**Kick-off memo: automatic cleaning machine for 300 mm wafer pods**

Chip factories carry wafers in closed plastic pods (FOUPs), which collect particles and ions. Our customers want an automatic FOUP cleaning machine: it takes an empty closed pod, washes shell and door inside and out, and returns it dry and closed. We will build 20 a year.

- **Output:** at least 16 pods an hour, day and night.
- **Pods:** 390 wide, 335 high, 4.3 kg. Top flange 142 square, door 365 x 307. Interfaces to SEMI E47.1, E57 and E62. No part of a pod may pass 80 °C.
- **Dryness:** at most 0.5 g of water left, including inside the door's latch mechanism.
- **Loading:** three set-down places for people and overhead hoists, 900 ± 10 mm above the floor, at least 505 mm apart.
- **Space:** 3.3 m wide, 4.4 m deep and 2.8 m high with doors shut. Mass up to 4,000 kg. The way into the clean room is 2.4 m wide and 2.5 m high.
- **Site supplies:** 380 V three-phase, 40 kW; ultrapure water at 20 °C and 4 bar, at most 40 L/min; dry air at 7 bar; nitrogen at 3 bar. Wetted surfaces must not give off ions.
- **People at the front:** a powered closure may press with 75 N at most. Anything stronger must stop when a hand comes near. Whatever people can lean on takes 200 N sideways.
- **Cost:** works cost up to 350,000 euros.

We are a stainless sheet-metal and machining shop. There is no money for casting or moulding tools, and our small assembly crew can handle about 1,500 pieces per machine.

The designer's answer:

**What the brief comes down to**

Sixteen pods an hour is one every 225 s. I estimate 400 s for loading, washing and spin-drying one pod. The hard limits are width, power and the water trapped in the door's latch.

**Decisions**

1. **Two washers share one dryer.** One washer gives 3600 / 400 = 9 pods an hour, and two give 18. The stations stand side by side at 900 pitch. A dryer for each washer would make four stations, 3.6 m wide against 3.3 m allowed, and would add a second pump and chamber to the cost. So three stations fill the rear of a cabinet 2800 wide, 3300 deep and 2480 high.

2. **The cabinet splits to get through the door.** In one piece it is 2.8 m across its narrower side, and the way in is 2.4 m. It parts 2120 behind the front into two frames, held by four M10 screws. Without the hood they are 2190 high. They roll on twelve castors and then stand on sixteen feet.

3. **One six-axis robot serves every station.** A pod arrives upright but must be washed mouth down, so something has to tilt it. A gantry would need added wrist axes. A bought arm with 1565 reach stands in the middle of the cell; the farthest point its wrist must reach, in front of the dryer, is about 1300 away. The gripper's trapezoidal screw, with threads 14 x 2 and 10 x 2, locks itself, so a power cut does not drop the pod.

4. **The ports keep hands and drives apart.** Each stage carries its pod 680 inwards. The ports are 690 apart: at 505 there would be only 465 between the 40 mm jambs, too little for the 490 window.
   - The shutter closes with 1.2 bar on a 20 bore cylinder with an 8 mm rod: 32 N, plus about 31 N of weight. Its frame is aluminium; in steel the total would pass 100 N.
   - The stage can push with 1000 N at its peak, so a light curtain between the two tall guards cuts its torque. It also locks the shutters, which open with 188 N.

5. **The rotor hangs from the wash lid.** A spindle from below would put its seal where the wash water runs and take the place of the central drain. Here the bearings sit above the lid. The lid rises 560, which brings the cage floor 30 above the rim, and the robot loads from the side.

6. **The shell spins about its centre of mass.** At 500 rpm, 3 kg placed 14.5 off centre would shake the lid with 3 x 0.0145 x 52.4² = 119 N. The nests are therefore offset by 14.5. Two centrifugal clamps hook over the pod's rim, so the cage needs no air or wiring.

7. **The washers spray in turn.** Ten nozzles at 0.5 L/min use 5 L/min. Heating that from 20 to 60 °C takes 0.083 x 4186 x 40 = 14 kW. The connected loads with one 18 kW tank heater come to about 36 kW; heating for both washers at once would need 46 kW. A 42 L tank covers short overlaps.

8. **Vacuum empties the latch.** Hot air does not reach water inside the door. At a few millibar that water boils near 0 °C. The chamber holds 500 x 460 x 420 = 97 L, and a 35 m³/h pump takes it from 1000 to 7 mbar in about 97 / 9.7 x ln(143) = 50 s, steam and hose losses aside. Mats and two radiant plates replace the heat that evaporation takes.

9. **The chamber cover backs off 10 and then lifts 500.** A hinged cover would sweep 570 into the robot's space. A 63 bore cylinder closes it with 1870 N, or 0.9 N per mm of seal; whether that touches it all round is to be tested. The atmosphere then presses with 0.54 x 0.50 x 101 kPa = 27 kN. The largest wall, 10 mm thick, sees about 75 MPa away from its ports. This load returns 16 x 8760 = 140,000 times a year, so the fatigue of the welds and port edges must be worked out before release.

10. **Materials follow the water.** Tubs, rotors and spray pipes are electropolished 316L. The nests are PEEK and the clamps PVDF, so no metal touches the spinning pod.

11. **Frames are welded 304 tube under a folded skin.** Slotted aluminium profile would collect particles. Posts are 50 x 50 x 3 on 100 x 50 x 5 base tubes. Fixed panels are 4 narrower than their bays and slide at one side, which takes up the scatter of welded posts.

**How it is made, at 20 a year without casting or moulding tools**

- Frames: tube sawn, drilled and TIG-welded.
- Skin, floors, decks and trays: laser-cut and folded, mostly 1.5 mm; corners need relief.
- Lift columns and cover gantry: welded first. Then the rail seats are milled in one setting, because welding pulls them out of line.
- Tubs: rolled shells, spun floors, and rims faced after welding.
- Spindles, housings and quills: turned, with fits cut in one chucking where they must run true.
- Jaws, yoke and track plates: milled or routed from plate and bar.
- Keepers: one strip serves three flaps and another serves four doors, which saves pieces.

**Bought**

Robot, motors, ball screws, rails, cylinders, pumps, valves, nozzles, heaters, filter units, light curtain, switchgear and latches.

**Order of assembly**

1. Weld the rear frame with its drip pan and floor.
2. Fit the partitions, lifts, washers, separator and tank with most of their hoses, then the dryer and its pump.
3. Weld the front frame and bolt it to the rear one. Weld in the robot's pedestal and the buffer.
4. Fit the electrical plate, wired on the bench, then the flaps, ports and shutters.
5. Fit the door station, robot and gripper.
6. Fit the console, panels, doors and guards, then the hood's decks and filters.
7. Lay the remaining cables and hoses, close the roofs and leak-test; teach positions and prove the interlocks.

**Check against the brief**

| Target | Verdict |
|---|---|
| 16 pods an hour | To be tested; 18 if a washer takes 400 s, and the robot and the one dryer each keep up with a pod every 200 s |
| Shell and door washed inside and out | Missed: about a tenth of the shell's outside gets only run-off |
| Pod interfaces | Not shown: pins at (±115, 80) and (0, -120), door keys 258 apart and 148.4 pockets for the 142 flange are drawn; sizes and tolerances have still to be checked against the standards |
| Pod below 80 °C | To be tested: water is 60 °C and air 70 °C, but the infrared lamps and the radiant plates, at 300 and 180 °C, are hotter |
| 0.5 g of water | To be tested |
| Three places, 900 high, 505 apart | Met: 900 and 690 |
| 3.3 x 4.4 x 2.8 m | Met: 2.915 x 3.975 x 2.480 m |
| 4,000 kg | To be tested; estimate 3,300 kg |
| Way in, 2.4 x 2.5 m | Met with ports, guards and hood off: larger frame 2.12 x 2.19 m |
| 40 kW | Met: 36 kW connected |
| 40 L/min of water | To be tested: the washers average at most 10 L/min, and the inlet valve's flow adjuster is set to fill the tank at that rate |
| Air at 7 bar, nitrogen at 3 bar | Open: the cylinders are reckoned at 6 bar; pressure drop and flow in use have to be worked out |
| No ions from wetted surfaces | To be tested |
| Closure at 75 N | Steady force met: about 65 N. To be tested: the peak as the shutter strikes at up to 300 mm/s |
| Stop when a hand comes near | Missed: the stage comes within 50 of the curtain's beams and ISO 13855 wants at least 100, so the curtain must move at least 50 outwards, on longer guards. The stopping distance, still to be tested, may ask for more |
| 200 N sideways | To be tested; a push at mid-height puts about 630 N on each pulling M5 screw of a tall guard, 900 N on those of a short divider, and 2,400 N on the M6 screw of each tall guard's rail; at one rail's end it puts up to 4,800 N on that M6 screw. What the threads and jambs hold must be calculated first |
| 350,000 euros | Not costed; the shared dryer and processes without moulds serve it |
| 1,500 pieces | Missed: about 1,640, mostly because of nozzles, rail screws and panel screws. Question for the buyer: can the crew take 140 more, or shall the wired electrical plate and both lid lifts, together about 200 pieces, be bought ready assembled, at a higher cost? |

**Weak spots, two of them to be mended and one to be put to the buyer**

The model doesn't have these changes yet: its outer nozzles still have their old aim, and it lacks the breaker's outside handle.

- One turn of the cage wets an estimated nine tenths of the shell's outside; the rest relies on run-off. The brief wants all of it washed, so this need is missed. Which spots stay dry, and the height and slant at which the outer nozzles reach them, have still to be worked out, and the coverage must be proved with dye before release; any nozzle added takes 0.5 L/min and 1.4 kW more.
- The single dryer stops all output if it fails, so output day and night stays open. Question for the buyer: how long may a stop last? The spares to keep follow from that.
- Nobody should have to open a live cabinet to switch off. This need is missed, and the machine is locked off at the site's own disconnect: before release the main breaker needs a lockable handle outside the lower cabinet door. The handle's shaft must bridge about 540, only 120 from the hinge. How it slides out of the handle as the door swings has still to be worked out, and whether it couples each time the door shuts is to be tested. The supply terminals ahead of the breaker stay live, so their clamps have a cover.

design.py (build123d, millimetres) builds the pieces and their assembly, and ends with product, the parts list, where each made piece names the folder of its shop programs. Its other words: bodies: what moves as one, the first standing still; joins: how the copies of a body hold; joints: a tree, each at 0 in the pose drawn; stops: copies that meet at the end of a range; loops: pins that close a linkage; couples: gears, screws, belts and cables; cables: drawn only; order: each copy with the way it comes from, and how far; show: about six seconds of the product at work; yearly: how many are made in a year; spec: the ratings, loads, sizes and flows of such a product; drives: what moves each axis; tools: tool points with their payload; harnesses: wires and cables with their ends, holds and runs, cut to length; tolerances: datums, sizes and fits that matter, by piece. Part 1 of 10:

FILE: design.py
"""Automatic cleaner for 300 mm wafer pods: three load ports, a robot, a door station, two washers and a vacuum dryer."""

import math
from contextlib import contextmanager
from itertools import pairwise

from build123d import *


def span(size, middle=0):
    return (middle - size / 2, middle + size / 2)


def size_of(limits):
    return limits[1] - limits[0]


def middle(limits):
    return sum(limits) / 2


def grid(xs, ys, zs=0):
    """All points of those coordinates; each is a number or several."""
    xs, ys, zs = (v if isinstance(v, (tuple, list)) else (v,) for v in (xs, ys, zs))
    return [(x, y, z) for x in xs for y in ys for z in zs]


def row(count, pitch, middle=0):
    return [middle + pitch * (k - (count - 1) / 2) for k in range(count)]


def circle(d, count, z=0, start=45):
    turns = [math.radians(start + 360 * k / count) for k in range(count)]
    return [(d / 2 * math.cos(a), d / 2 * math.sin(a), z) for a in turns]


PX, NX, PY, NY, UP, DOWN = (1, 0, 0), (-1, 0, 0), (0, 1, 0), (0, -1, 0), (0, 0, 1), (0, 0, -1)

# ---------------------------------------------------------------- sizes

# Cabinet
WIDTH, DEPTH, HEIGHT = 2800, 3300, 2480
HALF = WIDTH / 2
SPLIT_Y = 2120  # the front and rear modules part here
SKIRT_Z, BASE_Z, FLOOR_Z, BED_Z, HEAD_Z, HOOD_Z = 105, 120, 220, 235, 2140, 2190
SKIN, PAN, DOOR_GAP, FLOOR_T = 1.5, 20, 3, 3
BED_T = BED_Z - FLOOR_Z

# Frames
POST, JAMB = 50, 40
POST_TUBE, JAMB_TUBE, BASE_TUBE, MULLION_TUBE = (POST, POST, 3), (JAMB, JAMB, 3), (POST, FLOOR_Z - BASE_Z, 5), (40, 20, 2)
INNER = HALF - POST
POST_X = HALF - POST / 2
CABINET_Y, SERVICE_Y, MULLION_Y = 835, 2915, 1465
FRONT_POSTS_Y, REAR_POSTS_Y = (POST / 2, CABINET_Y, SPLIT_Y - POST / 2), (SPLIT_Y + POST / 2, SERVICE_Y, DEPTH - POST / 2)
REAR_BAY = (2 * INNER - 2 * POST) / 3
REAR_POST_X = INNER - REAR_BAY - POST / 2
FRONT_CROSS_Y, ROBOT_CROSS_Y, REAR_CROSS_Y = 50, (1100, 1560), DEPTH - 75
PANEL_SCREW_IN = 11  # behind the skin's face
PANEL_PLAY, SHOULDER_SCREW = 4, (6, 10, 9.5)  # a panel is that much narrower than its opening; shoulder, its length and that of the thread
TALL_PANEL_T = 2  # the left side's panels have the full height
PANEL_SCREWS_Z = (360, 735, 935, 1450, 1650, 2040)
FAR_SLOT_SHIFT = 2  # of two screws that stand far apart, the second has a slot with that much room either way
MODULE_BOLTS_X = span(2000)
FRONT_FEET_X, SIDE_FOOT_Y, FOOT_THREAD, CASTOR_THREAD = (-450, 450), 1075, 16, 20
CORNER_CASTOR, CORNER_SIDE_FOOT = (170, 85, 0), (POST / 2, 55, 0)  # inward from the post at a module's corner
SIDE_FEET_Y = (SIDE_FOOT_Y, FRONT_POSTS_Y[-1] - CORNER_SIDE_FOOT[1])
FRONT_CASTORS, SIDE_CASTORS = grid(span(560), 110), grid(span(2610), 1270)
BASE_RAILS = {"Front base rail": (75, CABINET_Y - POST / 2), "Cell base rail": (CABINET_Y + POST / 2, SPLIT_Y - POST),
              "Chamber base rail": (SPLIT_Y + POST, SERVICE_Y - POST / 2), "Service base rail": (SERVICE_Y + POST / 2, DEPTH - POST)}

# Front
PORT_PITCH, PORT_MIDDLE_X = 690, -295
PORTS_X = [PORT_MIDDLE_X + k * PORT_PITCH for k in (-1, 0, 1)]
JAMBS_X = [PORT_MIDDLE_X + k * PORT_PITCH for k in (-1.5, -0.5, 0.5, 1.5)]
BAY = PORT_PITCH - JAMB
SILL_Z, LOAD_Z = 735, 900
CONSOLE_X, CONSOLE_T = JAMBS_X[-1] + JAMB / 2, 2
WINDOW_W, WINDOW_Z = 490, (795, 1245)
PORT_SCREWS_Z = (900, 1950)
STRIP_W, STRIP_H, STRIP_T, STRIP_Z = 410, 65, 5, 1318
STRIP_LAMPS_X, STRIP_BUTTON_X, STRIP_SCREWS_X = [-160 + 59 * k for k in range(5)], 135, span(380)
PORT_LAMP_COLOURS = ("Red", "Amber", "White", "Blue", "Green")
FLAP_PITCH, FLAP_LATCHES_X = 703, span(360)
PLATE_AT, PLATE_W, PLATE_H, PLATE_T = (1075, 1390), 510, 570, 3
PLATE_SCREWS = [p for p in grid((-245, 0, 245), (-275, 0, 275)) if p[:2] != (0, 0)]
MONITOR_W, MONITOR_H, MONITOR_Y, MONITOR_BACK, MONITOR_HOLES = 460, 285, -5, (410, 240), grid(span(436), span(200))
SCREEN_GAP = 1.5  # round the glass, which is bedded on foam tape
PLATE_CONTROLS = {"Key switch": [(30, -222)], "Stop button": [(118, -222)], "Emergency stop": [(210, -222)], "Power lamp": [(170, 215), (220, 215)]}
CONTROL_HOLE = 22.3  # IEC 60947-5-1
NICHE_X, NICHE_W, NICHE_Z, NICHE_DEPTH, TRIM = 1072, 425, (868, 1057), 90, 20
TRAY_T, TRAY_L, TRAY_PIVOT_IN, PIVOT_HOLE = 12, 181, 10, 3.97
TOWER_AT, TOWER_D, TOWER_LENS, TOWER_SCREWS_Y, TOWER_LEAD_UP = (1270, 2205), 68, 35, (20, 232), 45
FRONT_CAMERAS_X, SIDE_CAMERA_Y, CAMERA_Z = (-1325, 910), 97, 2410

# Guards
GUARD_BAR, GUARD_R, GUARD_PANE_T, GUARD_SLOT, WALL_BAR_T = 40, 6, 5, 8, 10
TALL_GUARD, SHORT_GUARD = (490, 1080), (420, 715)  # reach and height
GUARD_SCREW_X = 11  # right and left of the pane in turn, so that a push from either side has screws to pull on
TALL_SCREWS_Z, SHORT_SCREWS_Z = [120 + 75 * k for k in (0, 2, 4, 5, 6, 7, 8, 10, 11, 12)], [375 + z for z in (-285, -140, -100, 0, 100, 140, 285)]
TALL_SCREWS, SHORT_SCREWS = ([(GUARD_SCREW_X * (-1) ** k, z) for k, z in enumerate(heights[::-1])] for heights in (TALL_SCREWS_Z, SHORT_SCREWS_Z))
CURTAIN_FIELD, CURTAIN_X, CURTAIN_CAP, CURTAIN_TAB = (815, 1695), 13, 6, 24
CURTAIN_L, CURTAIN_Z = size_of(CURTAIN_FIELD) + 2 * CURTAIN_CAP, middle(CURTAIN_FIELD)
CURTAIN_HOLES = span(CURTAIN_L + CURTAIN_TAB)

# Side and rear openings: limits along the wall and in height
CABINET_BAY, CELL_BAY, CHAMBER_BAY, SERVICE_BAY = (POST + CONSOLE_T, CABINET_Y - POST / 2), *list(BASE_RAILS.values())[1:]
DOOR_FOOT_Z = SKIRT_Z - DOOR_GAP
CABINET_SEAM_Z, CELL_SEAM_Z, CHAMBER_SEAMS_Z, SERVICE_SEAM_Z, REAR_SEAM_Z = 1118, 1707, (835, 1550), 1445, 540
HINGE_IN, HINGE_FROM_END, LATCH_IN, LATCH_L = 10, 90, 48, 118
KEEPER_T, KEEPER_W, DOOR_SWITCH_AT, DOOR_SWITCH_L = 5, 30, (-20, 50, 0), 42
DOOR_SWING, FLAP_SWING = 110, 90
DOORS = {  # opening, hinge side, height of the latch
    "Upper cabinet door": (CABINET_BAY, (CABINET_SEAM_Z, HEAD_Z), 1, 1670),
    "Lower cabinet door": (CABINET_BAY, (DOOR_FOOT_Z, CABINET_SEAM_Z), 1, 654),
    "Window door": ((CELL_BAY[0], MULLION_Y), (DOOR_FOOT_Z, CELL_SEAM_Z), -1, 945),
    "Cell door": ((MULLION_Y, CELL_BAY[1]), (DOOR_FOOT_Z, CELL_SEAM_Z), 1, 945),
    "Front top door": ((CELL_BAY[0], MULLION_Y), (CELL_SEAM_Z, HEAD_Z), -1, 1965),
    "Rear top door": ((MULLION_Y, CELL_BAY[1]), (CELL_SEAM_Z, HEAD_Z), 1, 1965),
    "Service door": (SERVICE_BAY, (DOOR_FOOT_Z, SERVICE_SEAM_Z), -1, 814),
    "Rear door": (span(REAR_BAY), (REAR_SEAM_Z, HEAD_Z), -1, 1200),
}
PANELS = {  # opening, heights of the screws
    "Lower chamber panel": (CHAMBER_BAY, (SKIRT_Z, CHAMBER_SEAMS_Z[0] - 1), (360, 735)),
    "Middle chamber panel": (CHAMBER_BAY, (CHAMBER_SEAMS_Z[0] + 1, CHAMBER_SEAMS_Z[1] - 1), (935, 1450)),
    "Upper chamber panel": (CHAMBER_BAY, (CHAMBER_SEAMS_Z[1] + 1, HEAD_Z - 2), (1650, 2040)),
    "Upper service panel": (SERVICE_BAY, (SERVICE_SEAM_Z, HEAD_Z - 2), (1650, 2040)),
    "Left port panel": ((POST, CABINET_Y - POST / 2), (SKIRT_Z, HEAD_Z - 2), (360, 2040)),
    "Left cell panel": (CELL_BAY, (SKIRT_Z, HEAD_Z - 2), (360, 2040)),
    "Left chamber panel": (CHAMBER_BAY, (SKIRT_Z, HEAD_Z - 2), (360, 2040)),
    "Left service panel": (SERVICE_BAY, (SKIRT_Z, HEAD_Z - 2), (360, 2040)),
}
SIDE_WINDOWS_Y, SIDE_WINDOW_Z, SIDE_WINDOW = (995, 1330), 1408, (175, 270)
VENT_AT, VENT_D, VENT_HOLE = (165, 915), 160, 140
SIDE_BUTTONS = {"Stop button": (2985, 1350), "Emergency stop": (3200, 1350)}
DOOR_PLUGS, PLUG_HOLE = grid(1413, (1776, 2065)), 22

# Hood
FASCIA_H, FASCIA_LIP = HEIGHT - SKIN - HOOD_Z, 30
FASCIA_SCREW_IN, FASCIA_SCREWS_X, SIDE_SCREW_FROM_END = 18, span(1600), 200
LONG_FASCIA_T = 3  # the sheet of the front and rear fascias, which span the whole width
FFU_L, FFU_W, FFU_H = 1175, 575, 287
FFUS = [(PORT_MIDDLE_X, 430), (-640, 1150), (640, 1150), (-640, 1780), (640, 1780), (-450, 2530)]
DECKS = {"Port deck": (FASCIA_LIP + 2, CABINET_Y), "Cell deck": (CABINET_Y, SPLIT_Y), "Chamber deck": (SPLIT_Y, DEPTH - FASCIA_LIP - 2)}
ROOFS = {"Port roof": (0, CABINET_Y), "Cell roof": (CABINET_Y, SPLIT_Y), "Chamber roof": (SPLIT_Y, DEPTH)}
ROOF_SCREW_FROM_END = 100
CABINET_SLOT, CABINET_SLOTS = (240, 8), grid(1080, row(12, 24))  # the control cabinet's air leaves through deck and roof

# Pod (SEMI E47.1), its coupling pins (SEMI E57) and its door (SEMI E62)
POD_W, POD_BACK, POD_FACE, POD_H, POD_MOUTH_H, POD_FLANGE = 390, -170, 166, 335, 329, 142
POD_DOOR_W, POD_DOOR_H, POD_DOOR_T, POD_DOOR_Z = 365, 307, 22, 166.5
POD_RIM, POD_MASS_Z = 30, 181  # the depth of the rim round the mouth, and the height of the shell's centre of mass
COUPLING_PINS = [(-115, 80, 0), (115, 80, 0), (0, -120, 0)]
KEYS_X, DOOR_PINS, DOCK_STROKE = span(258), [(70, 0, 105), (-70, 0, -105)], 70

# Profile rails: width, height, screw, counterbore and its depth, carriage top, width and length, its holes along and across, their thread and depth
RAIL_MINI = (15, 10, 3, 6, 4.5, 16, 32, 42, 20, 25, 3, 4)
RAIL_15 = (15, 15, 4, 7.5, 5.3, 28, 34, 61.4, 26, 26, 4, 5)
RAIL_20 = (20, 17.5, 5, 9.5, 8.5, 30, 44, 77.5, 36, 32, 5, 6)
RAIL_30 = (28, 26, 8, 14, 12, 45, 60, 120, 60, 40, 8, 11)
SHORT_RAIL_L, SHORT_RAIL_HOLES = 440, (-180, 0, 180)  # of the gripper and the opener

# Interference on the diameter: shafts k5 and housings N7 at ball bearings, bushes and lip seals as sold
SHAFT_GRIP, HOUSING_GRIP, BUSH_GRIP, LEAD_IN = 0.01, 0.02, 0.04, 1
END_BEARING_SEAT = 19 - SHAFT_GRIP  # bearing 698

# Home sensors and ioniser
SENSOR_L, SENSOR_GAP, SENSOR_NUT = 80, 2, (17, 4)
STAGE_SENSOR_AT, OPENER_SENSOR_AT, LID_SENSOR_X, LID_SENSOR_Z = (53, 515), (50, 1130), 55, 978
IONISER_X, IONISER_L, IONISER_H, IONISER_HOLES = 500, 1200, 48, span(1230)

# Load ports
SHELF_W, SHELF_REACH, SHELF_TOP_Z, SHELF_R = 366, 390, 815, 22
STAGE_W, STAGE_L, STAGE_T, STAGE_Y, STAGE_SKIRT = 356, 370, 6, -200, 82
STAGE_TRAVEL = 680
TRACK_T = 12
TRACK_Z = SILL_Z + TRACK_T
TRACK_SCREWS = grid(span(300), (POST / 2 + 14, CABINET_Y))
TRACK_RAILS_X, TRACK_RAIL_L, TRACK_RAIL_HOLES = span(200), 780, (-360, -120, 120, 360)
SADDLE_W, SADDLE_L, SADDLE_T, SADDLE_Z = 240, 110, 10, TRACK_Z + RAIL_15[5]
RISER_TUBE = (80, 60, 3)
SHELF_SPACERS = grid(span(310), -150)
POD_SENSORS, TAG_READER = [(-90, 45, 0), (60, -110, 0)], (0, -160, 0)
HOLD_DOWN_AT, HOLD_DOWN_HOLES = (0, 100, 0), grid(span(26), 0)
SCREW_D, SCREW_LEAD, SCREW_Z, LUG_Y, LUG_L = 12, 10, 14, -47, 14
LUG_HOLES_X, MOUNT_T, MOUNT_EAR, MOUNT_HOLES_X, END_BLOCK_H, END_BLOCK_HOLES_X = span(32), 12, 12, span(82), 27, span(36)
STEPPER_L, STEPPER_BRAKE_L = 76, 116
TRACK_END_Y, TRACK_MOTOR_Y = -290, 570
STOP_D, STOP_X = 12, -60
NEMA23_HOLES, NEMA17_HOLES = grid(span(47.14), span(47.14)), grid(span(31), span(31))
SHUTTER_W, SHUTTER_Z, SHUTTER_Y, SHUTTER_T, SHUTTER_STROKE = 628, (792, 1275), 30, 6, 470
SHUTTER_LIGHT_W, SHUTTER_LIGHT_Z = 430, (815, 1215)
GUIDE_Z, GUIDE_SCREWS_Z, BRACKET_SCREWS_Z, GUIDE_SCREW_IN, GUIDE_BACK = (770, 1630), (800, 1600), (1185, 1215), 10, 50
GUIDE_SHIFT, GUIDE_PLAY = 2, 0.5  # each guide is set to the shutter, that far either way on its jamb
SOFT_EDGE_L, SOFT_EDGE_D, REGULATOR_INLET = 600, 13, (27.5, 0, -62)
SHUTTER_CYLINDER, LUG_T = (275, 75, 1235), 12
NOSE_T, ROD_OUT = 5, 24  # ISO 6432, 20 bore
SHUTTER_LOCK_L, LIFTER_LOCK_L = 30, 70  # rod locks: springs clamp the rod whenever their air is vented

# Robot and gripper
ROBOT_AT, ROBOT_Z, PEDESTAL_D, PEDESTAL_T = (-100, 1330), 600, 273, 20
ROBOT_BED, ROBOT_HOLES = (420, 510), grid(span(250), span(250))
SHOULDER_OUT, SHOULDER_UP, UPPER_ARM, ELBOW_UP, FOREARM, WRIST = 150, 450, 680, 150, 720, 100
TURRET_UP, FOREARM_START, ROBOT_SOCKETS_X, FLANGE_HOLES = 210, 190, row(4, 38), circle(50, 4)  # ISO 9409-1-50-4-M6
GRIP_L, GRIP_W, GRIP_T, GRIP_END_T, GRIP_END_H = 468, 108, 10, 12, 46
GRIP_RAIL_Y, GRIP_SCREW = 34, (-31, 33)
RIGHT_THREAD_D, LEFT_THREAD_D, RIGHT_THREAD_L, GRIP_MOTOR_L = 14, 10, 194, 68  # the thin left-hand half passes through the right-hand nut
GRIP_END_HOLES_Y, GRIP_COUNTERBORE, JAW_FOOT_T, FINGER_T, JAW_NUT_L = (0, 42), (6.5, 4), 16, 12, 27
JAW_X, JAW_STROKE, JAW_TIP, PAD_T, PAD_W, PAD_H, PAD_GROOVE, FLANGE_GRIP_Z = 56, 130, 175, 18, 160, 70, 12, 160
FLANGE_POCKET, FLANGE_POCKET_Z, PAD_LEAD_IN = (POD_FLANGE + 6.4, 6), FLANGE_GRIP_Z + 2, 2
DOOR_GROOVE, DOOR_GROOVES_Y = (POD_DOOR_T + 0.6, 5), span(90)
PAD_HOLES, PAD_COUNTERBORE = grid(0, span(40), 135), (10, 8)

# Door station and buffer
STATION_AT, STATION_BED, STAND_TUBE = (800, 1330), ((-255, 255), (-90, 440)), (120, 120, 3)
DOCK_RAIL_L, DOCK_RAIL_HOLES, DOCK_NOSE_Y = 160, (-60, 60), -84
OPENER_Y, OPENER_W, OPENER_H, OPENER_T, OPENER_STROKE = POD_FACE + DOCK_STROKE, 340, 300, 10, 340
OPENER_POSTS, OPENER_POST_L, CARRIER_T = [(-65, 0, 65), (65, 0, 65), (0, 0, -65)], 50, 10
MAST_Y = OPENER_Y + OPENER_T + OPENER_POST_L + CARRIER_T + RAIL_15[5]
MAST_W, MAST_T, MAST_TOP = 240, 6, 1260
KEY_SHANK_D, KEY_COLLAR_T, KEY_NECK_D, KEY_NECK_L, KEY_SQUARE, CRANK_SQUARE, CRANK_T = 9.95, 1.95, 4.8, 5, 6, 5.94, 8
OPENER_Z = LOAD_Z + POD_DOOR_Z
OPENER_SCREW_X, OPENER_MOTOR_Z, OPENER_END_Z, OPENER_STOP_X, CARRIER_H = -55, 620, 1170, 50, 160
CRANK_R, CAM_T, CAM_RAIL_Z, CAM_RAIL_HOLES = 20, 5, -25, span(40)
KEY_MOTOR_Z, KEY_MOTOR_HOLES, KEY_ROD_EYE_X = 48, grid((8, 32), 0, 69), -44
CAM_STROKE = 2 * CRANK_R * math.sin(math.radians(45))
BUFFER_AT, BUFFER_T, BUFFER_BED, DOOR_RACK_Y, DOOR_RACK_HOLES = (-1000, 1590), 8, (510, 160), 240, span(200)  # 6 degrees inside the waist's range
BUFFER_Z, BUFFER_BED_X, BUFFER_STAND_X = SILL_Z + BUFFER_T, BUFFER_AT[1] - ROBOT_AT[1], 70
STATION_SCREWS_X = (750, 1200)
STATION_SCREWS = grid(STATION_SCREWS_X, ROBOT_CROSS_Y, BED_Z)

# Washers
WASHERS_X, WASHER_Y = (-900, 0), 2520
TUB_D, TUB_T, TUB_FLOOR_Z, TUB_FALL, RIM_Z, RIM_D, RIM_T, DRAIN_D = 700, 2, 470, 30, 1050, 760, 12, 76
TUB_STAND_X, TUB_STAND_Y, TUB_STAND_T, TUB_SCREWS_Y = span(400), 200, 5, span(500)
DRAIN_SOCKET_D, DRAIN_GAP, SLEEVE_IN = 84, 3, 10
RIM_SEAL_D, RIM_CORD, RIM_GROOVE = 730, 10, (13.5, 7)
LID_D, LID_BORE, LID_T, LID_STROKE = 750, 70, 15, 560
LID_Z = RIM_Z + LID_T
LEVELLER_D, LEVELLER_H = 30, 23
ARM_Z = LID_Z + LEVELLER_H
SPRAY_D, SPRAY_BORE, SPRAY_CAP, SPRAY_FOOT_Z = 21.3, 12, 10, 400
NOZZLE_THREAD, NOZZLE_THREAD_L, NOZZLE_OUT = 6, 7, 2.5  # a taper thread, which seals with the hexagon that far off the pipe
HEADERS_X, INNER_PIPE_Y, INNER_TOP_Z, OUTER_PIPE_Y, OUTER_TOP_Z = span(84), 74, 800, 317, 1040  # hot air on the tank's side, water on the other
INNER_PIPES, OUTER_PIPES = grid(HEADERS_X, INNER_PIPE_Y), grid(HEADERS_X, OUTER_PIPE_Y)
INNER_JETS = [*[(z, 0) for z in row(3, 75, 640)], (775, 20)]  # one more, on the pipe's cap, fans over the shell's back wall
OUTER_JETS = [*[(z, 0) for z in row(3, 110, 695)], (910, 0), (1015, -20)]  # the shell's sides; its back and the door's outer face; the door's edge and wafer side
BLOW_OUT_Y, BLOW_OUT_THREAD, BLOW_OUT_VALVE_L = 560, 5, 30
HEADER_BAR, HEADER_Y, HEADER_BORE, HEADER_END_WALL, HEADER_SOCKET, HEADER_INLET_Y = 35, (56, 630), 16, 10, 3, 600
HEADER_TOP, HEADER_SOCKET_D = SPRAY_FOOT_Z + HEADER_SOCKET, SPRAY_D + 0.2
HEADER_Z = HEADER_TOP - HEADER_BAR / 2
VALVE_THREAD, VALVE_THREAD_L, VALVE_ROOM_D, VALVE_SEAT, VALVE_LIFT, VALVE_D, VALVE_PILOT_OUT, PORT_THREAD, FINE_PITCH = 24, 14, 22.5, 46, 5, 50, 25, 16, 1.5
LAMPS, LAMP_PORT_D = [(80, 90), (320, 112)], 38  # radius and angle
TUB_PROBE_AT, TUB_PROBE_D = (-78, 72), 12  # inside the shell, where the inner lamp shines on it
CAGE_POSTS, CAGE_POST_D, CAGE_T, CAGE_FLOOR_Z, DOOR_SHELF_Z, CAGE_TOP_Z = grid(span(500), span(110)), 20, 6, 524, 925, 1024
SPIDER_T, SPIDER_PILOT_D = 10, 20
NEST_D, NEST_SEAT, NEST_STUD = 36, 10, 10
CAGE_FLOOR_T, POD_OFFSET = 10, POD_MASS_Z - POD_DOOR_Z  # the shell spins about its centre of mass
CLAMP_AT, CLAMP_W, CLAMP_SLOT, CLAMP_PIN = (207, 48, CAGE_T - CAGE_FLOOR_T / 2), 30, (-34, 9), (5, 50)
CLAMP_SWING, CLAMP_OVERTRAVEL, CAGE_ARM_W = 18, 6.4, 150
CLAMP_PIN_HOLE, CLAMP_PIN_DEPTH = CLAMP_PIN[0] - 0.03, CLAMP_PIN[1] + 3
HUB_HOLES, HOUSING_HOLES, LANTERN_HOLES, SERVO_HOLES = circle(70, 4), circle(126, 4), circle(86, 4, start=0), circle(70, 4)
BEARINGS_Z, HOUSING_TOP, LANTERN_TOP, SERVO_BRAKE_L, SERVO_PILOT_D = (20, 90), 110, 195, 136, 50
SPIN_MOTOR_D, SPIN_MOTOR_H, SPIN_MOTOR_BORE, SPIN_FACE_D, SPIN_THREAD_L, SPIN_MOTOR_LEADS = 150, 100, 35, 110, 9, (0, -91, 20)
SPIN_BASE_HOLES, SPIN_FACE_HOLES, SPIN_FLANGE_T = circle(130, 6, start=0), circle(90, 6, start=0), 12
QUILL_D, QUILL_L, QUILL_END_L = 32, 137, 24
QUILL_KEY_Z = QUILL_END_L / 2 - QUILL_L - 1
SPINDLE_END_D, SPINDLE_TOP, SPINDLE_KEY, SPINDLE_KEY_Z, KEYWAY_DEPTH = 16, 154, (5, 16), 143, 3  # DIN 6885 A
LABYRINTH_D, LABYRINTH_Z = 48, ((-12, -8), (-5, -1), (2, 8))
LANTERN_WAIST, LANTERN_WAIST_Z, LANTERN_FOOT_D = 72, (10, LANTERN_TOP - HOUSING_TOP - SPIN_FLANGE_T), 100
ARM_TUBE, ARM_Y, ARM_HOLES = (80, 100, 4), (90, 410), grid(span(44), (120, 340))
SLIDE_T, SLIDE_Z, LIFT_CARRIAGE_Z = 15, (1000, 1200), 1130
LIFT_PAD, PAD_SHOULDER = (40, 12), 3  # a rail's pad: width, and thickness under the rail
LIFT_RAIL_Y = ARM_Y[1] + SLIDE_T + RAIL_30[5]
COLUMN_Y = LIFT_RAIL_Y + LIFT_PAD[1]
COLUMN_TUBE, COLUMNS_X, COLUMN_TOP, COLUMN_FOOT_T = (60, 100, 5), span(200), 1860, 15
COLUMN_SCREWS = grid(span(400), span(100, COLUMN_Y + 50))
LIFT_RAIL_L, LIFT_RAIL_HOLES = 720, row(9, 80)
LID_OVERRUN, LID_STOP_D, LID_STOP_H, STOP_BRACKET_T, STOP_BRACKET_H = 5, 30, 20, 20, 45
LIFT_SCREW_Y, FREE_END_Z, FIXED_END_Z, LIFT_MOTOR_Z, SUPPORT_AXIS, SUPPORT_HOLES_X = LIFT_RAIL_Y - 10, 960, 1640, 1738, 28, span(54)
NUT_HOLES, NUT_BLOCK_HOLES = circle(47, 4) + circle(47, 2, start=0), grid(span(64), 0, 20)  # DIN 69051-5, pattern 1
FIXED_SUPPORT_L, SCREW_NUT_L = 28, 10
SEPARATOR_TUBE, SEPARATOR_X = (100, 150, 3), (-1300, 440)
DRAIN_PROBE_X, DRAIN_PROBE_H, DRAIN_LEAD_AT = 410, 45, (520, 470)  # its lead passes the partition there
OUTLETS = {"Exhaust pipe": (-1220, 327, 104, 10), "Drain pipe": (320, 271, 60, -0.5)}  # x, z, diameter and rise: the exhaust climbs above the separator's top, and drains back
OUTLET_Y, OUTLET_L = WASHER_Y + SEPARATOR_TUBE[0] / 2, {"Exhaust pipe": 815, "Drain pipe": 775}
BAFFLES_X, BAFFLE_H, BAFFLE_T = (-1100, -1150), 90, 2
OVERFLOW_D, OVERFLOW_WALL, OVERFLOW_R, OVERFLOW_Z, OVERFLOW_Y, OVERFLOW_TRAP_Z = 40, 2, 80, 945, -18, (500, 760)

# Vacuum dryer
DRYER_AT = (900, 2330, 1100)
ROOM_W, ROOM_H, ROOM_D, WALL_T, MOUTH_T = 500, 460, 420, 10, 20
MOUTH_W, MOUTH_H, MOUTH_SCREWS_Z = 760, 560, span(440)
DRYER_SEAL, DRYER_SEAL_R, DRYER_CORD = (540, 500), 40, 7
DRYER_GROOVE, DOVETAIL_ANGLE, DROP_IN_D = (12.5, 5.4), 60, 13  # a dovetail's floor and depth, and the hole where its cutter goes in
COVER_W, COVER_H, COVER_T, COVER_LIFT, COVER_BACK_OFF = 570, 530, 25, 500, 10
GANTRY_TUBE, GANTRY_X, GANTRY_TOP, GANTRY_FOOT_T, GANTRY_SCREWS_Y = (60, 60, 5), span(700), 1640, 12, (-130, 200)
COVER_RAIL_L, COVER_RAIL_HOLES, COVER_CARRIAGE_Z, COVER_PAD, GANTRY_TIE_Z = 600, row(10, 60), -50, (30, 9), -460
COVER_RAIL_Y = -GANTRY_TUBE[1] - COVER_PAD[1]
RADIANT_D, RADIANT_STEM, RADIANT_STEM_L = 230, 22, 28
YOKE_Y, YOKE_T, YOKE_H, YOKE_COUNTERBORE = COVER_RAIL_Y - RAIL_20[5], 20, 180, (10, 5)
COVER_PINS, COVER_PIN_D = [(-200, 0, -55), (200, 0, -55), (0, 0, 65)], 20
COVER_PIN_PLAY, COVER_THREAD_ZONE, YOKE_SEAT_ZONE = 0.1, 0.08, 0.05  # a pin's room in its bush; position zones of its thread and of the bush's seat
LIFTER_AT, LIFTER_HOLES, LIFT_LUG_HOLES, CLOSER_HOLES = (-420, -55, -95), grid(span(38), span(38)), span(32), grid(span(56.5), span(56.5))
KF40, KF_GAP, VALVE_ARM = (55, 41.2, 44.5, 40.5), 3.9, 65  # ISO 2861: flange, recess, tube, bore
FORELINE_Y, PUMP_H, PUMP_INLET, PUMP_HOLES = 760, 380, -173, grid(span(240), span(231))
GAUGE_PORT_X, GAS_PORT_X, RACK_T, RACK_W, RACK_SHELF_Z, RACK_HOLES = 150, -150, 4, 480, 372, grid(span(420), 50)
GAS_STUB_L, VENT_VALVE_L, VENT_VALVE_H, PUMP_OUTLET = 60, 66, 75, (-96, 0, 365)
RACK_DOOR_Y = -20  # the door lies toward the mouth: with the pads fully on it, the gripper's body is 10 clear of the sealing face

# Service bay
PARTITION_Y, PARTITION_W, BED_W = 2905, 900, 80
LONG_BED_Y, DRYER_BED_Y, SHORT_BED_Y = (REAR_POSTS_Y[0], 3230), (REAR_POSTS_Y[0], SERVICE_Y - 3), (SERVICE_Y + 3, 3230)
SERVICE_AXIS_Y = DRYER_AT[1] + FORELINE_Y
PUMP_X, PUMP_FOOT_T = DRYER_AT[0] - PUMP_INLET, 10
TANK_X, TANK_D, TANK_H, TANK_FOOT_T = -450, 280, 760, 5
WASHER_BEDS_X, DRYER_BEDS_X = [x + leg for x in WASHERS_X for leg in TUB_STAND_X], [DRYER_AT[0] + x for x in GANTRY_X]
SHORT_BEDS_X, SHORT_BED_W = (TANK_X, PUMP_X), 300
MEDIA_Y, MEDIA_W, MEDIA_T = SERVICE_Y + 18, 600, 3
DRIP_PAN_L, DRIP_PAN_H, DRIP_PAN_T, KERB_H = 2630, 35, 3, 14  # 60 L: more than the tank and its pipes hold
GULLY, GULLIES_X, GULLIES_Y, LEAK_SENSOR_AT = (160, 20), (-1235, -900, -450, 0, 375, 960), (2200, 2850), (-630, 2830)
BAY_SENSOR_Y = 3040  # a second leak sensor lies on the floor beside the tank
DRAIN_STUB_D, TANK_DRAIN_AT = 12.7, (116, 70, TANK_FOOT_T + 7)
EAR_T = 3
SUPPLY_BAR = {"water": 4, "air": 6}
DIP_PIPE_AT, TANK_PIPE_OUT, WATER_MAIN_Z, WATER_PUMP_PORTS, WATER_PUMP_AIR = (105, -54, 0), 40, 1480, span(220), (-65, 80, 85)
SUCTION_OUT = SERVICE_AXIS_Y + DIP_PIPE_AT[1] - MEDIA_Y - MEDIA_T  # from the plate
FILTER_HEAD, FILTER_INLET_X, FILTER_TEE_X, FILTER_TEE_OUT = -66, -75, span(70, 25), 160
AIR_HEATER_PORTS, AIR_HEATER_OUT = span(380), 65
AIR_UNIT_X, AIR_UNIT_Y, AIR_UNIT_OUT, AIR_BRANCH_X = span(150), span(66), 40, 37
MEDIA = {  # pitch of the two screws, places on the plate
    "Water pump": (240, [(-DIP_PIPE_AT[0], 1290)]), "Water filter": (60, [(110, WATER_MAIN_Z - FILTER_HEAD)]),
    "Air service unit": (110, [(80, 1700)]), "Air heater": (400, [(245, 1200), (-245, 1200)]), "Valve island": (100, [(115, 1960)]),
}

# Control cabinet
BACKPLATE_X, BACKPLATE_Y, BACKPLATE_Z, BACKPLATE_T = CONSOLE_X + 24.5, (90, 780), (620, 2100), 3
BACKPLATE_HOLES = grid((180, 690), (640, 2080))
DRIVES_Z = 1350
GEAR = {"Servo drive": (180, [(y, DRIVES_Z) for y in row(4, -76, 305)]), "Heater relay": (150, [(580, DRIVES_Z)])}
RESISTOR_AT, RESISTOR_SIZE, RESISTOR_PITCH, RESISTOR_FOOT_T = (400, 2074), (340, 40, 70), 360, 6  # at the top, under the cabinet's air outlet
RESISTOR_HOLES = grid(span(RESISTOR_PITCH, RESISTOR_AT[0]), RESISTOR_AT[1])
DIN_RAILS_Z, DIN_RAIL_L, DIN_RAIL_HOLES = (720, 1030, 1670, 1980), 560, span(540)  # EN 60715, 35 x 7.5
POLE_PITCH = 18
COMB_PIN_D, COMB_PIN_L, COMB_PIN_Z = 4, 12, 33
MOUTH_SIZES, MOUTH_DEPTH = {0.75: 2.4, 2.5: 3.6, 6: 5, 16: 7.5}, 2  # a clamp's mouth by the largest wire that it takes, in mm2
BRANCH_BREAKERS_Y, COMB_PINS = row(4, -3 * POLE_PITCH, 362), 15
DIN_GEAR = {  # rail, places along it, then width, height and depth
    "Terminal row": (0, (520,), (360, 60, 72)), "Stepper drive": (0, (248,), (180, 140, 120)),
    "Main breaker": (1, (675,), (71, 85, 74)), "Contactor": (1, (556, 499), (55, 114, 135)), "Circuit breaker": (1, (*BRANCH_BREAKERS_Y, 612), (53, 85, 74)),
    "Residual current breaker": (1, (BRANCH_BREAKERS_Y[-1] - 3.5 * POLE_PITCH,), (71, 85, 74)),
    "Power supply": (2, (660,), (96, 125, 134)), "Circuit protector": (2, (550,), (120, 90, 90)), "Safety relay": (2, (425,), (112, 100, 115)),
    "Computer": (3, (645,), (132, 132, 78)), "Network switch": (3, (520,), (110, 110, 80)), "Controller": (3, (410,), (100, 100, 75)),
    "Input output module": (3, (309, 208), (100, 100, 85)),
}
CARRIER_AT = (265, DIN_RAILS_Z[2])
ROBOT_CONTROLLER_AT, ROBOT_CONTROLLER = (1070, 430, FLOOR_Z + FLOOR_T), (450, 480, 330)
MAINS_DEPTH, MAINS_CABLE_D = 22, 22.5
SUPPLY_CLAMPS_X = (80, 180)  # from the middle of the terminal row
GLAND_AT = (BACKPLATE_X + MAINS_DEPTH, 630, FLOOR_Z + FLOOR_T)

# Boards
BOARD_T = 1.6
PORT_BOARD_X, PORT_BOARD_H, PORT_BOARD_Y, PORT_PLUGS_X = (-186, 166), 40, 11, (-177, 157)
LAMP_PINS, BUTTON_PINS, LAMP_PIN_D, LAMP_PIN_HOLE = grid(0, span(7.6)), grid(span(10), span(7.6)), 1, 1.2
INTERLOCK_BOARD, INTERLOCK_SEAT, INTERLOCK_ROW_Y = (190, 72), 18, 25
DOOR_PLUGS_AT = grid(row(7, 18, -26), INTERLOCK_ROW_Y) + grid(row(6, 18, -35), -INTERLOCK_ROW_Y)
CHANNEL_PLUGS_AT = grid(66, (INTERLOCK_ROW_Y, -INTERLOCK_ROW_Y))

# Cable ways
CABINET_DUCT, CONSOLE_DUCT, DUCT_WALL, DUCT_SLOT = (60, 80), (40, 40), 1.5, (8, 25)  # a slot's width and pitch
SIGNAL_Y, POWER_Y = BACKPLATE_Y[0] + CABINET_DUCT[0] / 2, BACKPLATE_Y[1] - CABINET_DUCT[0] / 2
CROSS_DUCTS = (875, 1185, 1515, 1825)  # their heights
CONSOLE_DUCTS_Z, CONSOLE_DUCT_X = {"Lower": 1086, "Upper": 1710}, (880, 1340)
SMALL_TRAY, LARGE_TRAY, DROP_CHANNEL, DROP_CHANNEL_L = (80, 50), (100, 60), (20, 30), 620
DECK_Z, DROP_HOLE = HOOD_Z + SKIN, 50
DECK_STUD_X, REAR_DECK_STUD_AT = -140, (100, SPLIT_Y + 50)
HOOD_LANE_Z, FRONT_TRAY_Y, SIDE_TRAY_X, CROSS_TRAY_Y, CABINET_DROP_X = 2225, 90, 1300, 775, 826
TRAY_LENGTHS = {"Long tray": 2500, "Side tray": 1970, "Middle tray": 1280, "Short tray": 730, "Long wide tray": 1560, "Short wide tray": 760}
SIDE_TRAY_Y, REAR_TRAY_Z, SILL_TRAY_Y, SILL_TRAY_Z = SPLIT_Y - 990, 2040, 105, 530
FLOOR_TRAY_X, RISER_TRAY_Z, LAMP_TRAY_AT, ROBOT_TRAY_AT = 650, 1160, (-190, 2620, 303), (225, 1030)
DROPS = {"signal": (CABINET_DROP_X, FRONT_TRAY_Y), "power": (CABINET_DROP_X, CROSS_TRAY_Y), "cell": (SIDE_TRAY_X, 1400), "service": (SIDE_TRAY_X, 3000)}
REAR_CHANNELS, MULLION_CHANNEL_Z = [(-INNER - 15, 1400), (-REAR_POST_X, 1400), (REAR_POST_X, 1400), (INNER + 15, 1150)], 1200  # x and foot
BUS_Y, BUS_HOLE, CURTAIN_LEAD_X, CURTAIN_LEAD_Y, CURTAIN_LEAD_Z, LEAD_HOLE = 16, 16, 11.5, -432, 745, 9
WALL_TIES_X, PARTITION_TIES_Z, TIE_SLOT, TIE_SPAN = (950, 1200), (1500, 1850), (6, 4), 10
NICHE_LEADS, NICHE_SLOT_X, NICHE_TIE_X = {"Keyboard": (-60, 52), "Mouse": (140, 72)}, -50, -95  # x and depth of each lead; its slot and tie from there
AIR_SLOT, AIR_SLOT_PITCH = (300, 20), (360, 50)
TIE_HOLE, TIE_HOLE_SPAN = 5.5, 12
MAT_TIES = [((1000, 1000), PX), ((740, 800), UP), ((740, 450), UP), ((950, 1300), UP)]  # x and z on the right partition, and the cable's way
PARTITION_HOLE, VENT_PILOT_Z, NITROGEN_LANE_X, NITROGEN_TIES_Z = 20, 1220, 780, (600, 940)
MEDIA_LANE_X, MEDIA_LANE_TIES_Z = 195, (720, 1090, 1600)  # pilot hoses and sensor leads run down both sides of the media plate
FILL_TIES_Z, AIR_MAIN_TIES_Z, AIR_MAIN_TOP_TIE = (500, 900), (500, 725, 950, 1175, 1400), (-MEDIA_LANE_X - 25, MEDIA_LANE_TIES_Z[-1])
STAGE_TIE_Y, STAGE_MOTOR_TIE_Y, RISER_TIE_Z, GRIPPER_TIE_X = 10, 520, 825, 160
STAND_Y, STAND_HOLE_Z, STAND_TIE_Z = 15, 450, 390
CARRIER_TIE_AT, MAST_TIE_AT, MAST_FOOT_TIE_AT, MAST_SIDE_TIE_Z = (25, -65), (95, 680), (40, 340), 900
YOKE_TIE_AT, GANTRY_TIE_AT = (-300, -65), (12, -380)
SLIDE_TIE_X, SLIDE_TIE_Z, ARM_TIE_Y, COLUMN_TIES_Z, HEATER_TIE_Z = 90, 1085, 290, (900, 1300), 1760

# Energy chains: height and width inside and outside, radius, pitch, links in the fixed and the moving run
STAGE_CHAIN, LID_CHAIN = (10, 16, 15, 23, 28, 20, 18, 2), (17, 25, 23, 36, 63, 30, 12, 2)
CHAIN_TROUGH, CHAIN_TONGUE, CHAIN_FOOT_T, CHAIN_FOOT_X, CHAIN_CHEEK, LID_CHAIN_GAP = 6, 20, 3, 325, 1.5, 1
STAGE_CHAIN_AT = (53, -245, TRACK_Z - CHAIN_TROUGH + STAGE_CHAIN[2] / 2 + STAGE_CHAIN[4])  # the middle of the bend
LID_CHAIN_AT = (200, ARM_Y[1] + SLIDE_T + LID_CHAIN_GAP + LID_CHAIN[2] / 2 + LID_CHAIN[4], SLIDE_Z[0])
CHAIN_SCREW_X = STAGE_CHAIN[5] * (STAGE_CHAIN[6] - 0.5)

# Valve islands
ISLAND_L, ISLAND_W, ISLAND_PORT_Z, ISLAND_NODE_H = 360, 80, 15, 65
ISLAND_VALVES_X, ISLAND_INLET_X, ISLAND_INPUTS_X, ISLAND_BUS_X = row(12, 14, -92), 2, row(4, 40, 96), (160, 120, 80)  # the last socket feeds the solenoids
FRONT_ISLAND_AT = (700, 370, FLOOR_Z + FLOOR_T)
FRONT_ISLAND_HOLES_X = span(MEDIA["Valve island"][0], FRONT_ISLAND_AT[0])


# ---------------------------------------------------------------- features, used inside BuildPart

ADD, CUT = Mode.ADD, Mode.SUBTRACT
SIDES = (-1, 1)
CLEAR = {3: 3.4, 4: 4.5, 5: 5.5, 6: 6.6, 8: 9, 10: 11, 12: 13.5}
PITCH = {3: 0.5, 4: 0.7, 5: 0.8, 6: 1, 8: 1.25, 10: 1.5, 12: 1.75, 16: 2}


def facing(at, way, across=None):
    """A place whose z points that way."""
    return Location(Plane(origin=at, z_dir=way, x_dir=across))


def block(xs, ys, zs, r=0, about=Axis.Z, mode=ADD):
    """A box between limits, its edges along one axis rounded."""
    (x0, x1), (y0, y1), (z0, z1) = sorted(xs), sorted(ys), sorted(zs)
    box = Solid.make_box(x1 - x0, y1 - y0, z1 - z0, Plane((x0, y0, z0)))
    add(box.fillet(r, box.edges().filter_by(about)) if r else box, mode=mode)


def boss(d, points, way, length, mode=ADD):
    with Locations(*[facing(p, way) for p in (points if isinstance(points, list) else [points])]):
        Cylinder(d / 2, length, align=(Align.CENTER, Align.CENTER, Align.MIN), mode=mode)


def drill(d, points, way, depth):
    boss(d, points, way, depth, CUT)


def countersink(size, points, way, depth):
    """Clear holes for ISO 10642 heads."""
    drill(CLEAR[size], points, way, depth)
    drill(2.24 * size + 0.1, points, way, 0.05)
    with Locations(*[facing(p, way) for p in points]):
        Cone(1.12 * size, size / 2, 0.62 * size, align=(Align.CENTER, Align.CENTER, Align.MIN), mode=CUT)


def prism(outline, plane, limits, r=0, mode=ADD):
    with BuildSketch(plane.offset(limits[0]), mode=Mode.PRIVATE) as section:
        with BuildLine():
            Polyline(*outline, close=True)
        make_face()
        if r:
            fillet(section.vertices(), r)
    extrude(section.sketch, limits[1] - limits[0], dir=plane.z_dir, mode=mode)


def turned(outline, mode=ADD):
    """A body of revolution about z through (diameter, z)."""
    with BuildSketch(Plane.XZ, mode=Mode.PRIVATE) as section:
        with BuildLine():
            Polyline(*[(d / 2, z) for d, z in outline], close=True)
        make_face()
    revolve(section.sketch, Axis.Z, mode=mode)


def ring(outside, bore, zs, mode=ADD):
    turned([(bore, zs[0]), (outside, zs[0]), (outside, zs[1]), (bore, zs[1])], mode)


def hexagon(flats, zs, mode=ADD):
    prism([p[:2] for p in circle(flats / math.cos(math.pi / 6), 6, start=0)], Plane.XY, zs, mode=mode)


def box_tube(size, plane, limits):
    width, height, wall = size
    with BuildSketch(plane.offset(limits[0]), mode=Mode.PRIVATE) as section:
        RectangleRounded(width, height, 1.5 * wall)
        RectangleRounded(width - 2 * wall, height - 2 * wall, 0.5 * wall, mode=CUT)
    extrude(section.sketch, limits[1] - limits[0])


def folded(outside, t, plane, limits, r=None):
    """Sheet bent along an outside line of square corners that all turn left; the inside radius is r, or one thickness."""
    points, r = [Vector(*p) for p in outside], r or t
    lefts = [Vector(-(b - a).Y, (b - a).X).normalized() * t for a, b in zip(points, points[1:])]
    inside = [points[0] + lefts[0], *(p + a + b for p, a, b in zip(points[1:], lefts, lefts[1:])), points[-1] + lefts[-1]]
    with BuildSketch(plane.offset(limits[0]), mode=Mode.PRIVATE) as section:
        with BuildLine():
            Polyline(*points, *inside[::-1], close=True)
        make_face()
        for corners, radius in ((inside[1:-1], r), (points[1:-1], r + t)):
            fillet([v for v in section.vertices() if any((Vector(v) - c).length < 1e-6 for c in corners)], radius)
    extrude(section.sketch, limits[1] - limits[0], dir=plane.z_dir)


def pan(width, height, depth=PAN, sheet=SKIN):
    """A skin panel: face on z = 0, four flanges folded back, corners relieved."""
    for size, length, plane in ((width, height, Plane.XZ), (height, width, Plane.YZ)):
        folded([(size / 2, -depth), (size / 2, 0), (-size / 2, 0), (-size / 2, -depth)], sheet, plane, span(length - 4 * sheet))


def basin(length, width, depth, sheet):
    """Floor on z = 0, four sides folded up; the corners are welded shut."""
    for size, along, plane in ((length, width, Plane.XZ), (width, length, Plane.YZ)):
        folded([(-size / 2, depth), (-size / 2, 0), (size / 2, 0), (size / 2, depth)], sheet, plane, span(along - 4 * sheet))


def slots(length, width, points, depth):
    """Round-ended, along x, through sheet that lies within that depth of z = 0."""
    with BuildSketch(mode=Mode.PRIVATE) as pattern:
        with Locations(*points):
            SlotOverall(length, width)
    extrude(pattern.sketch, depth, both=True, mode=CUT)


def hole_and_slot(d, points, way, depth):
    """The first hole is round and locates the piece; the far one is a slot that points at it."""
    first, *far = map(Vector, points)
    drill(d, first, way, depth)
    for at in far:
        with BuildSketch(Plane(at, at - first, way), mode=Mode.PRIVATE) as slot:
            SlotCenterToCenter(2 * FAR_SLOT_SHIFT, d)
        extrude(slot.sketch, depth, dir=way, mode=CUT)


def tie_slots(places, t=SKIN):
    """Pairs of slots in sheet that lies above z = 0, for ties round a cable along x."""
    with Locations(*places), GridLocations(1, TIE_SPAN, 1, 2):
        block(span(TIE_SLOT[0]), span(TIE_SLOT[1]), (0, t), mode=CUT)


def tie_holes(at, across, way, depth):
    drill(TIE_HOLE, [Vector(at) + Vector(across) * offset for offset in span(TIE_HOLE_SPAN)], way, depth)


def outlet_hole(name, y):
    """Where that pipe passes a wall: x, z and the hole's diameter."""
    x, z, d, rise = OUTLETS[name]
    return x, round(z + (y - OUTLET_Y) * math.tan(math.radians(rise))), d + (8 if rise else 4)


def tapped(d, points, way, depth, pitch=None, male=False):
    """Thread entries for the list of pieces."""
    return [{"male": male, "d": d, "pitch": pitch or PITCH[d], "from": list(p), "to": list(Vector(p) + Vector(way) * depth)} for p in (points if isinstance(points, list) else [points])]


# ---------------------------------------------------------------- fasteners

KEY_SIZE = {3: 2.5, 4: 3, 5: 4, 6: 5, 8: 6, 10: 8, 12: 10}
CAP_HEAD = {3: 5.5, 4: 7, 5: 8.5, 6: 10, 8: 13, 10: 16, 12: 18}


def make_cap_screw(d, length):  # ISO 4762
    with BuildPart() as screw:
        turned([(0, -length), (d, -length), (d, 0), (CAP_HEAD[d], 0), (CAP_HEAD[d], d), (0, d)])
        hexagon(KEY_SIZE[d], (0.45 * d, d), CUT)
    return screw.part

def make_button_screw(d, length):  # ISO 7380
    with BuildPart() as screw:
        turned([(0, -length), (d, -length), (d, 0), (1.9 * d, 0), (1.9 * d, 0.08 * d), (1.6 * d, 0.3 * d), (0.9 * d, 0.55 * d), (0, 0.55 * d)])
        hexagon(0.6 * d, (0.15 * d, 0.55 * d), CUT)
    return screw.part


def make_countersunk_screw(d, length):  # ISO 10642
    with BuildPart() as screw:
        turned([(0, -length), (d, -length), (d, -0.62 * d), (2.24 * d, 0), (0, 0)])
        hexagon(0.6 * d, (-0.45 * d, 0), CUT)
    return screw.part


def make_shoulder_screw():  # ISO 7379
    d, shoulder, thread = SHOULDER_SCREW
    with BuildPart() as screw:
        turned([(0, -thread), (5, -thread), (5, 0), (d, 0), (d, shoulder), (10, shoulder), (10, shoulder + 4.5), (0, shoulder + 4.5)])
        hexagon(3, (shoulder + 2, shoulder + 4.5), CUT)
    return screw.part


def make_nut(d, flats, height):
    with BuildPart() as nut:
        hexagon(flats, (0, height))
        drill(d, (0, 0, 0), UP, height)
    return nut.part


# ---------------------------------------------------------------- frames

def make_corner_post():
    with BuildPart() as post:
        box_tube(POST_TUBE, Plane.XY, (0, HEAD_Z - BASE_Z))
        heights = [z - BASE_Z for z in PANEL_SCREWS_Z]
        drill(5, grid(POST / 2, PANEL_SCREW_IN - POST / 2, heights), NX, 5)
        drill(5, grid(PANEL_SCREW_IN - POST / 2, POST / 2, heights), NY, 5)
    return post.part


def make_wall_post():
    with BuildPart() as post:
        box_tube(POST_TUBE, Plane.XY, (0, HEAD_Z - BASE_Z))
        drill(5, grid(POST / 2, PANEL_SCREW_IN - POST / 2, [z - BASE_Z for z in PANEL_SCREWS_Z]), NX, POST)
    return post.part


def member(size, length, feet=()):
    """A level frame tube along x, with holes underneath for the studs of feet."""
    with BuildPart() as tube:
        box_tube(size, Plane.YZ, span(length))
        if feet:
            drill(FOOT_THREAD + 4, grid(feet, 0, -size[1] / 2), UP, size[2])
    return tube.part


def make_base_member():
    return joining_member(BASE_TUBE, FRONT_FEET_X)


def make_robot_base_member():
    with BuildPart() as tube:
        add(member(BASE_TUBE, 2 * INNER - POST, ROBOT_AT[:1]))
        drill(10, grid(STATION_SCREWS_X, 0, BASE_TUBE[1] / 2), DOWN, BASE_TUBE[2])
    return tube.part


def make_front_base_rail():
    return member(BASE_TUBE, size_of(BASE_RAILS["Front base rail"]))


def make_cell_base_rail():
    return member(BASE_TUBE, size_of(CELL_BAY), [y - middle(CELL_BAY) for y in SIDE_FEET_Y])


def make_chamber_base_rail():
    return member(BASE_TUBE, size_of(CHAMBER_BAY))


def make_service_base_rail():
    return member(BASE_TUBE, size_of(SERVICE_BAY))


def make_ceiling_bar():
    with BuildPart() as bar:
        add(joining_member(POST_TUBE))
        drill(5, grid([IONISER_X + x for x in IONISER_HOLES], 0, -POST / 2), UP, POST_TUBE[2])
    return bar.part


def joining_member(size, feet=()):
    """Where the modules meet, it is bolted through its -y wall to its twin; bolt and key pass the other wall."""
    with BuildPart() as tube:
        add(member(size, 2 * INNER, feet))
        drill(CLEAR[10], grid(MODULE_BOLTS_X, 0), NY, size[0])
        drill(25, grid(MODULE_BOLTS_X, 0), PY, size[0])
    return tube.part


def make_sill():
    with BuildPart() as sill:
        add(member(POST_TUBE, INNER + CONSOLE_X))
        drill(6, [(x + hole[0] - middle((-INNER, CONSOLE_X)), hole[1] - POST / 2, POST / 2) for x in PORTS_X for hole in TRACK_SCREWS[::2]], DOWN, 5)
    return sill.part


def make_track_beam():
    with BuildPart() as beam:
        add(member(POST_TUBE, INNER + CONSOLE_X - JAMB))
        drill(6, [(x + hole[0] - middle((-INNER, CONSOLE_X - JAMB)), 0, POST / 2) for x in PORTS_X for hole in TRACK_SCREWS[::2]], DOWN, 5)
    return beam.part


def make_end_top_bar():
    with BuildPart() as bar:
        box_tube(POST_TUBE, Plane.YZ, span(WIDTH))
        prism([(-HALF, -POST / 2), (HALF, -POST / 2), (INNER, POST / 2), (-INNER, POST / 2)], Plane.XY, span(POST), mode=Mode.INTERSECT)
        drill(5, grid(FASCIA_SCREWS_X, FASCIA_SCREW_IN - POST / 2, POST / 2), DOWN, 5)
    return bar.part


def side_top_bar(length):
    """Mitred at -x, its outer face at -y; tapped in top and bottom, so that one piece serves both sides."""
    with BuildPart() as bar:
        box_tube(POST_TUBE, Plane.YZ, span(length))
        prism([(-length / 2, -POST / 2), (POST - length / 2, POST / 2), (-length / 2, POST / 2)], Plane.XY, span(POST), mode=CUT)
        drill(5, grid(span(length - 2 * SIDE_SCREW_FROM_END), FASCIA_SCREW_IN - POST / 2, POST / 2), DOWN, POST)
    return bar.part


def make_long_top_bar():
    return side_top_bar(SPLIT_Y)


def make_short_top_bar():
    return side_top_bar(DEPTH - SPLIT_Y)


def jamb(guard_screws):
    with BuildPart() as post:
        box_tube(JAMB_TUBE, Plane.XY, (0, HEAD_Z - SILL_Z))
        drill(5, grid(JAMB / 2, PANEL_SCREW_IN - JAMB / 2, [z - SILL_Z for z in PORT_SCREWS_Z]), NX, JAMB)
        drill(5, grid(span(2 * GUIDE_SCREW_IN), JAMB / 2, [z - SILL_Z for z in GUIDE_SCREWS_Z + BRACKET_SCREWS_Z]), NY, 5)
        drill(5, [(x, -JAMB / 2, z) for x, z in guard_screws], PY, 5)
        drill(BUS_HOLE, (JAMB / 2, BUS_Y - JAMB / 2, STRIP_Z - SILL_Z), NX, JAMB)
    return post.part


def make_outer_jamb():
    with BuildPart() as post:
        add(jamb(TALL_SCREWS))
        drill(LEAD_HOLE - 1, grid(span(2 * CURTAIN_LEAD_X), -JAMB / 2, CURTAIN_LEAD_Z - SILL_Z), PY, JAMB)
    return post.part


def make_inner_jamb():
    return jamb(SHORT_SCREWS)


def upright(size, height):
    with BuildPart() as post:
        box_tube(size, Plane.XY, (0, height))
    return post.part


def make_sill_stud():
    return upright(JAMB_TUBE, SILL_Z - POST - FLOOR_Z)
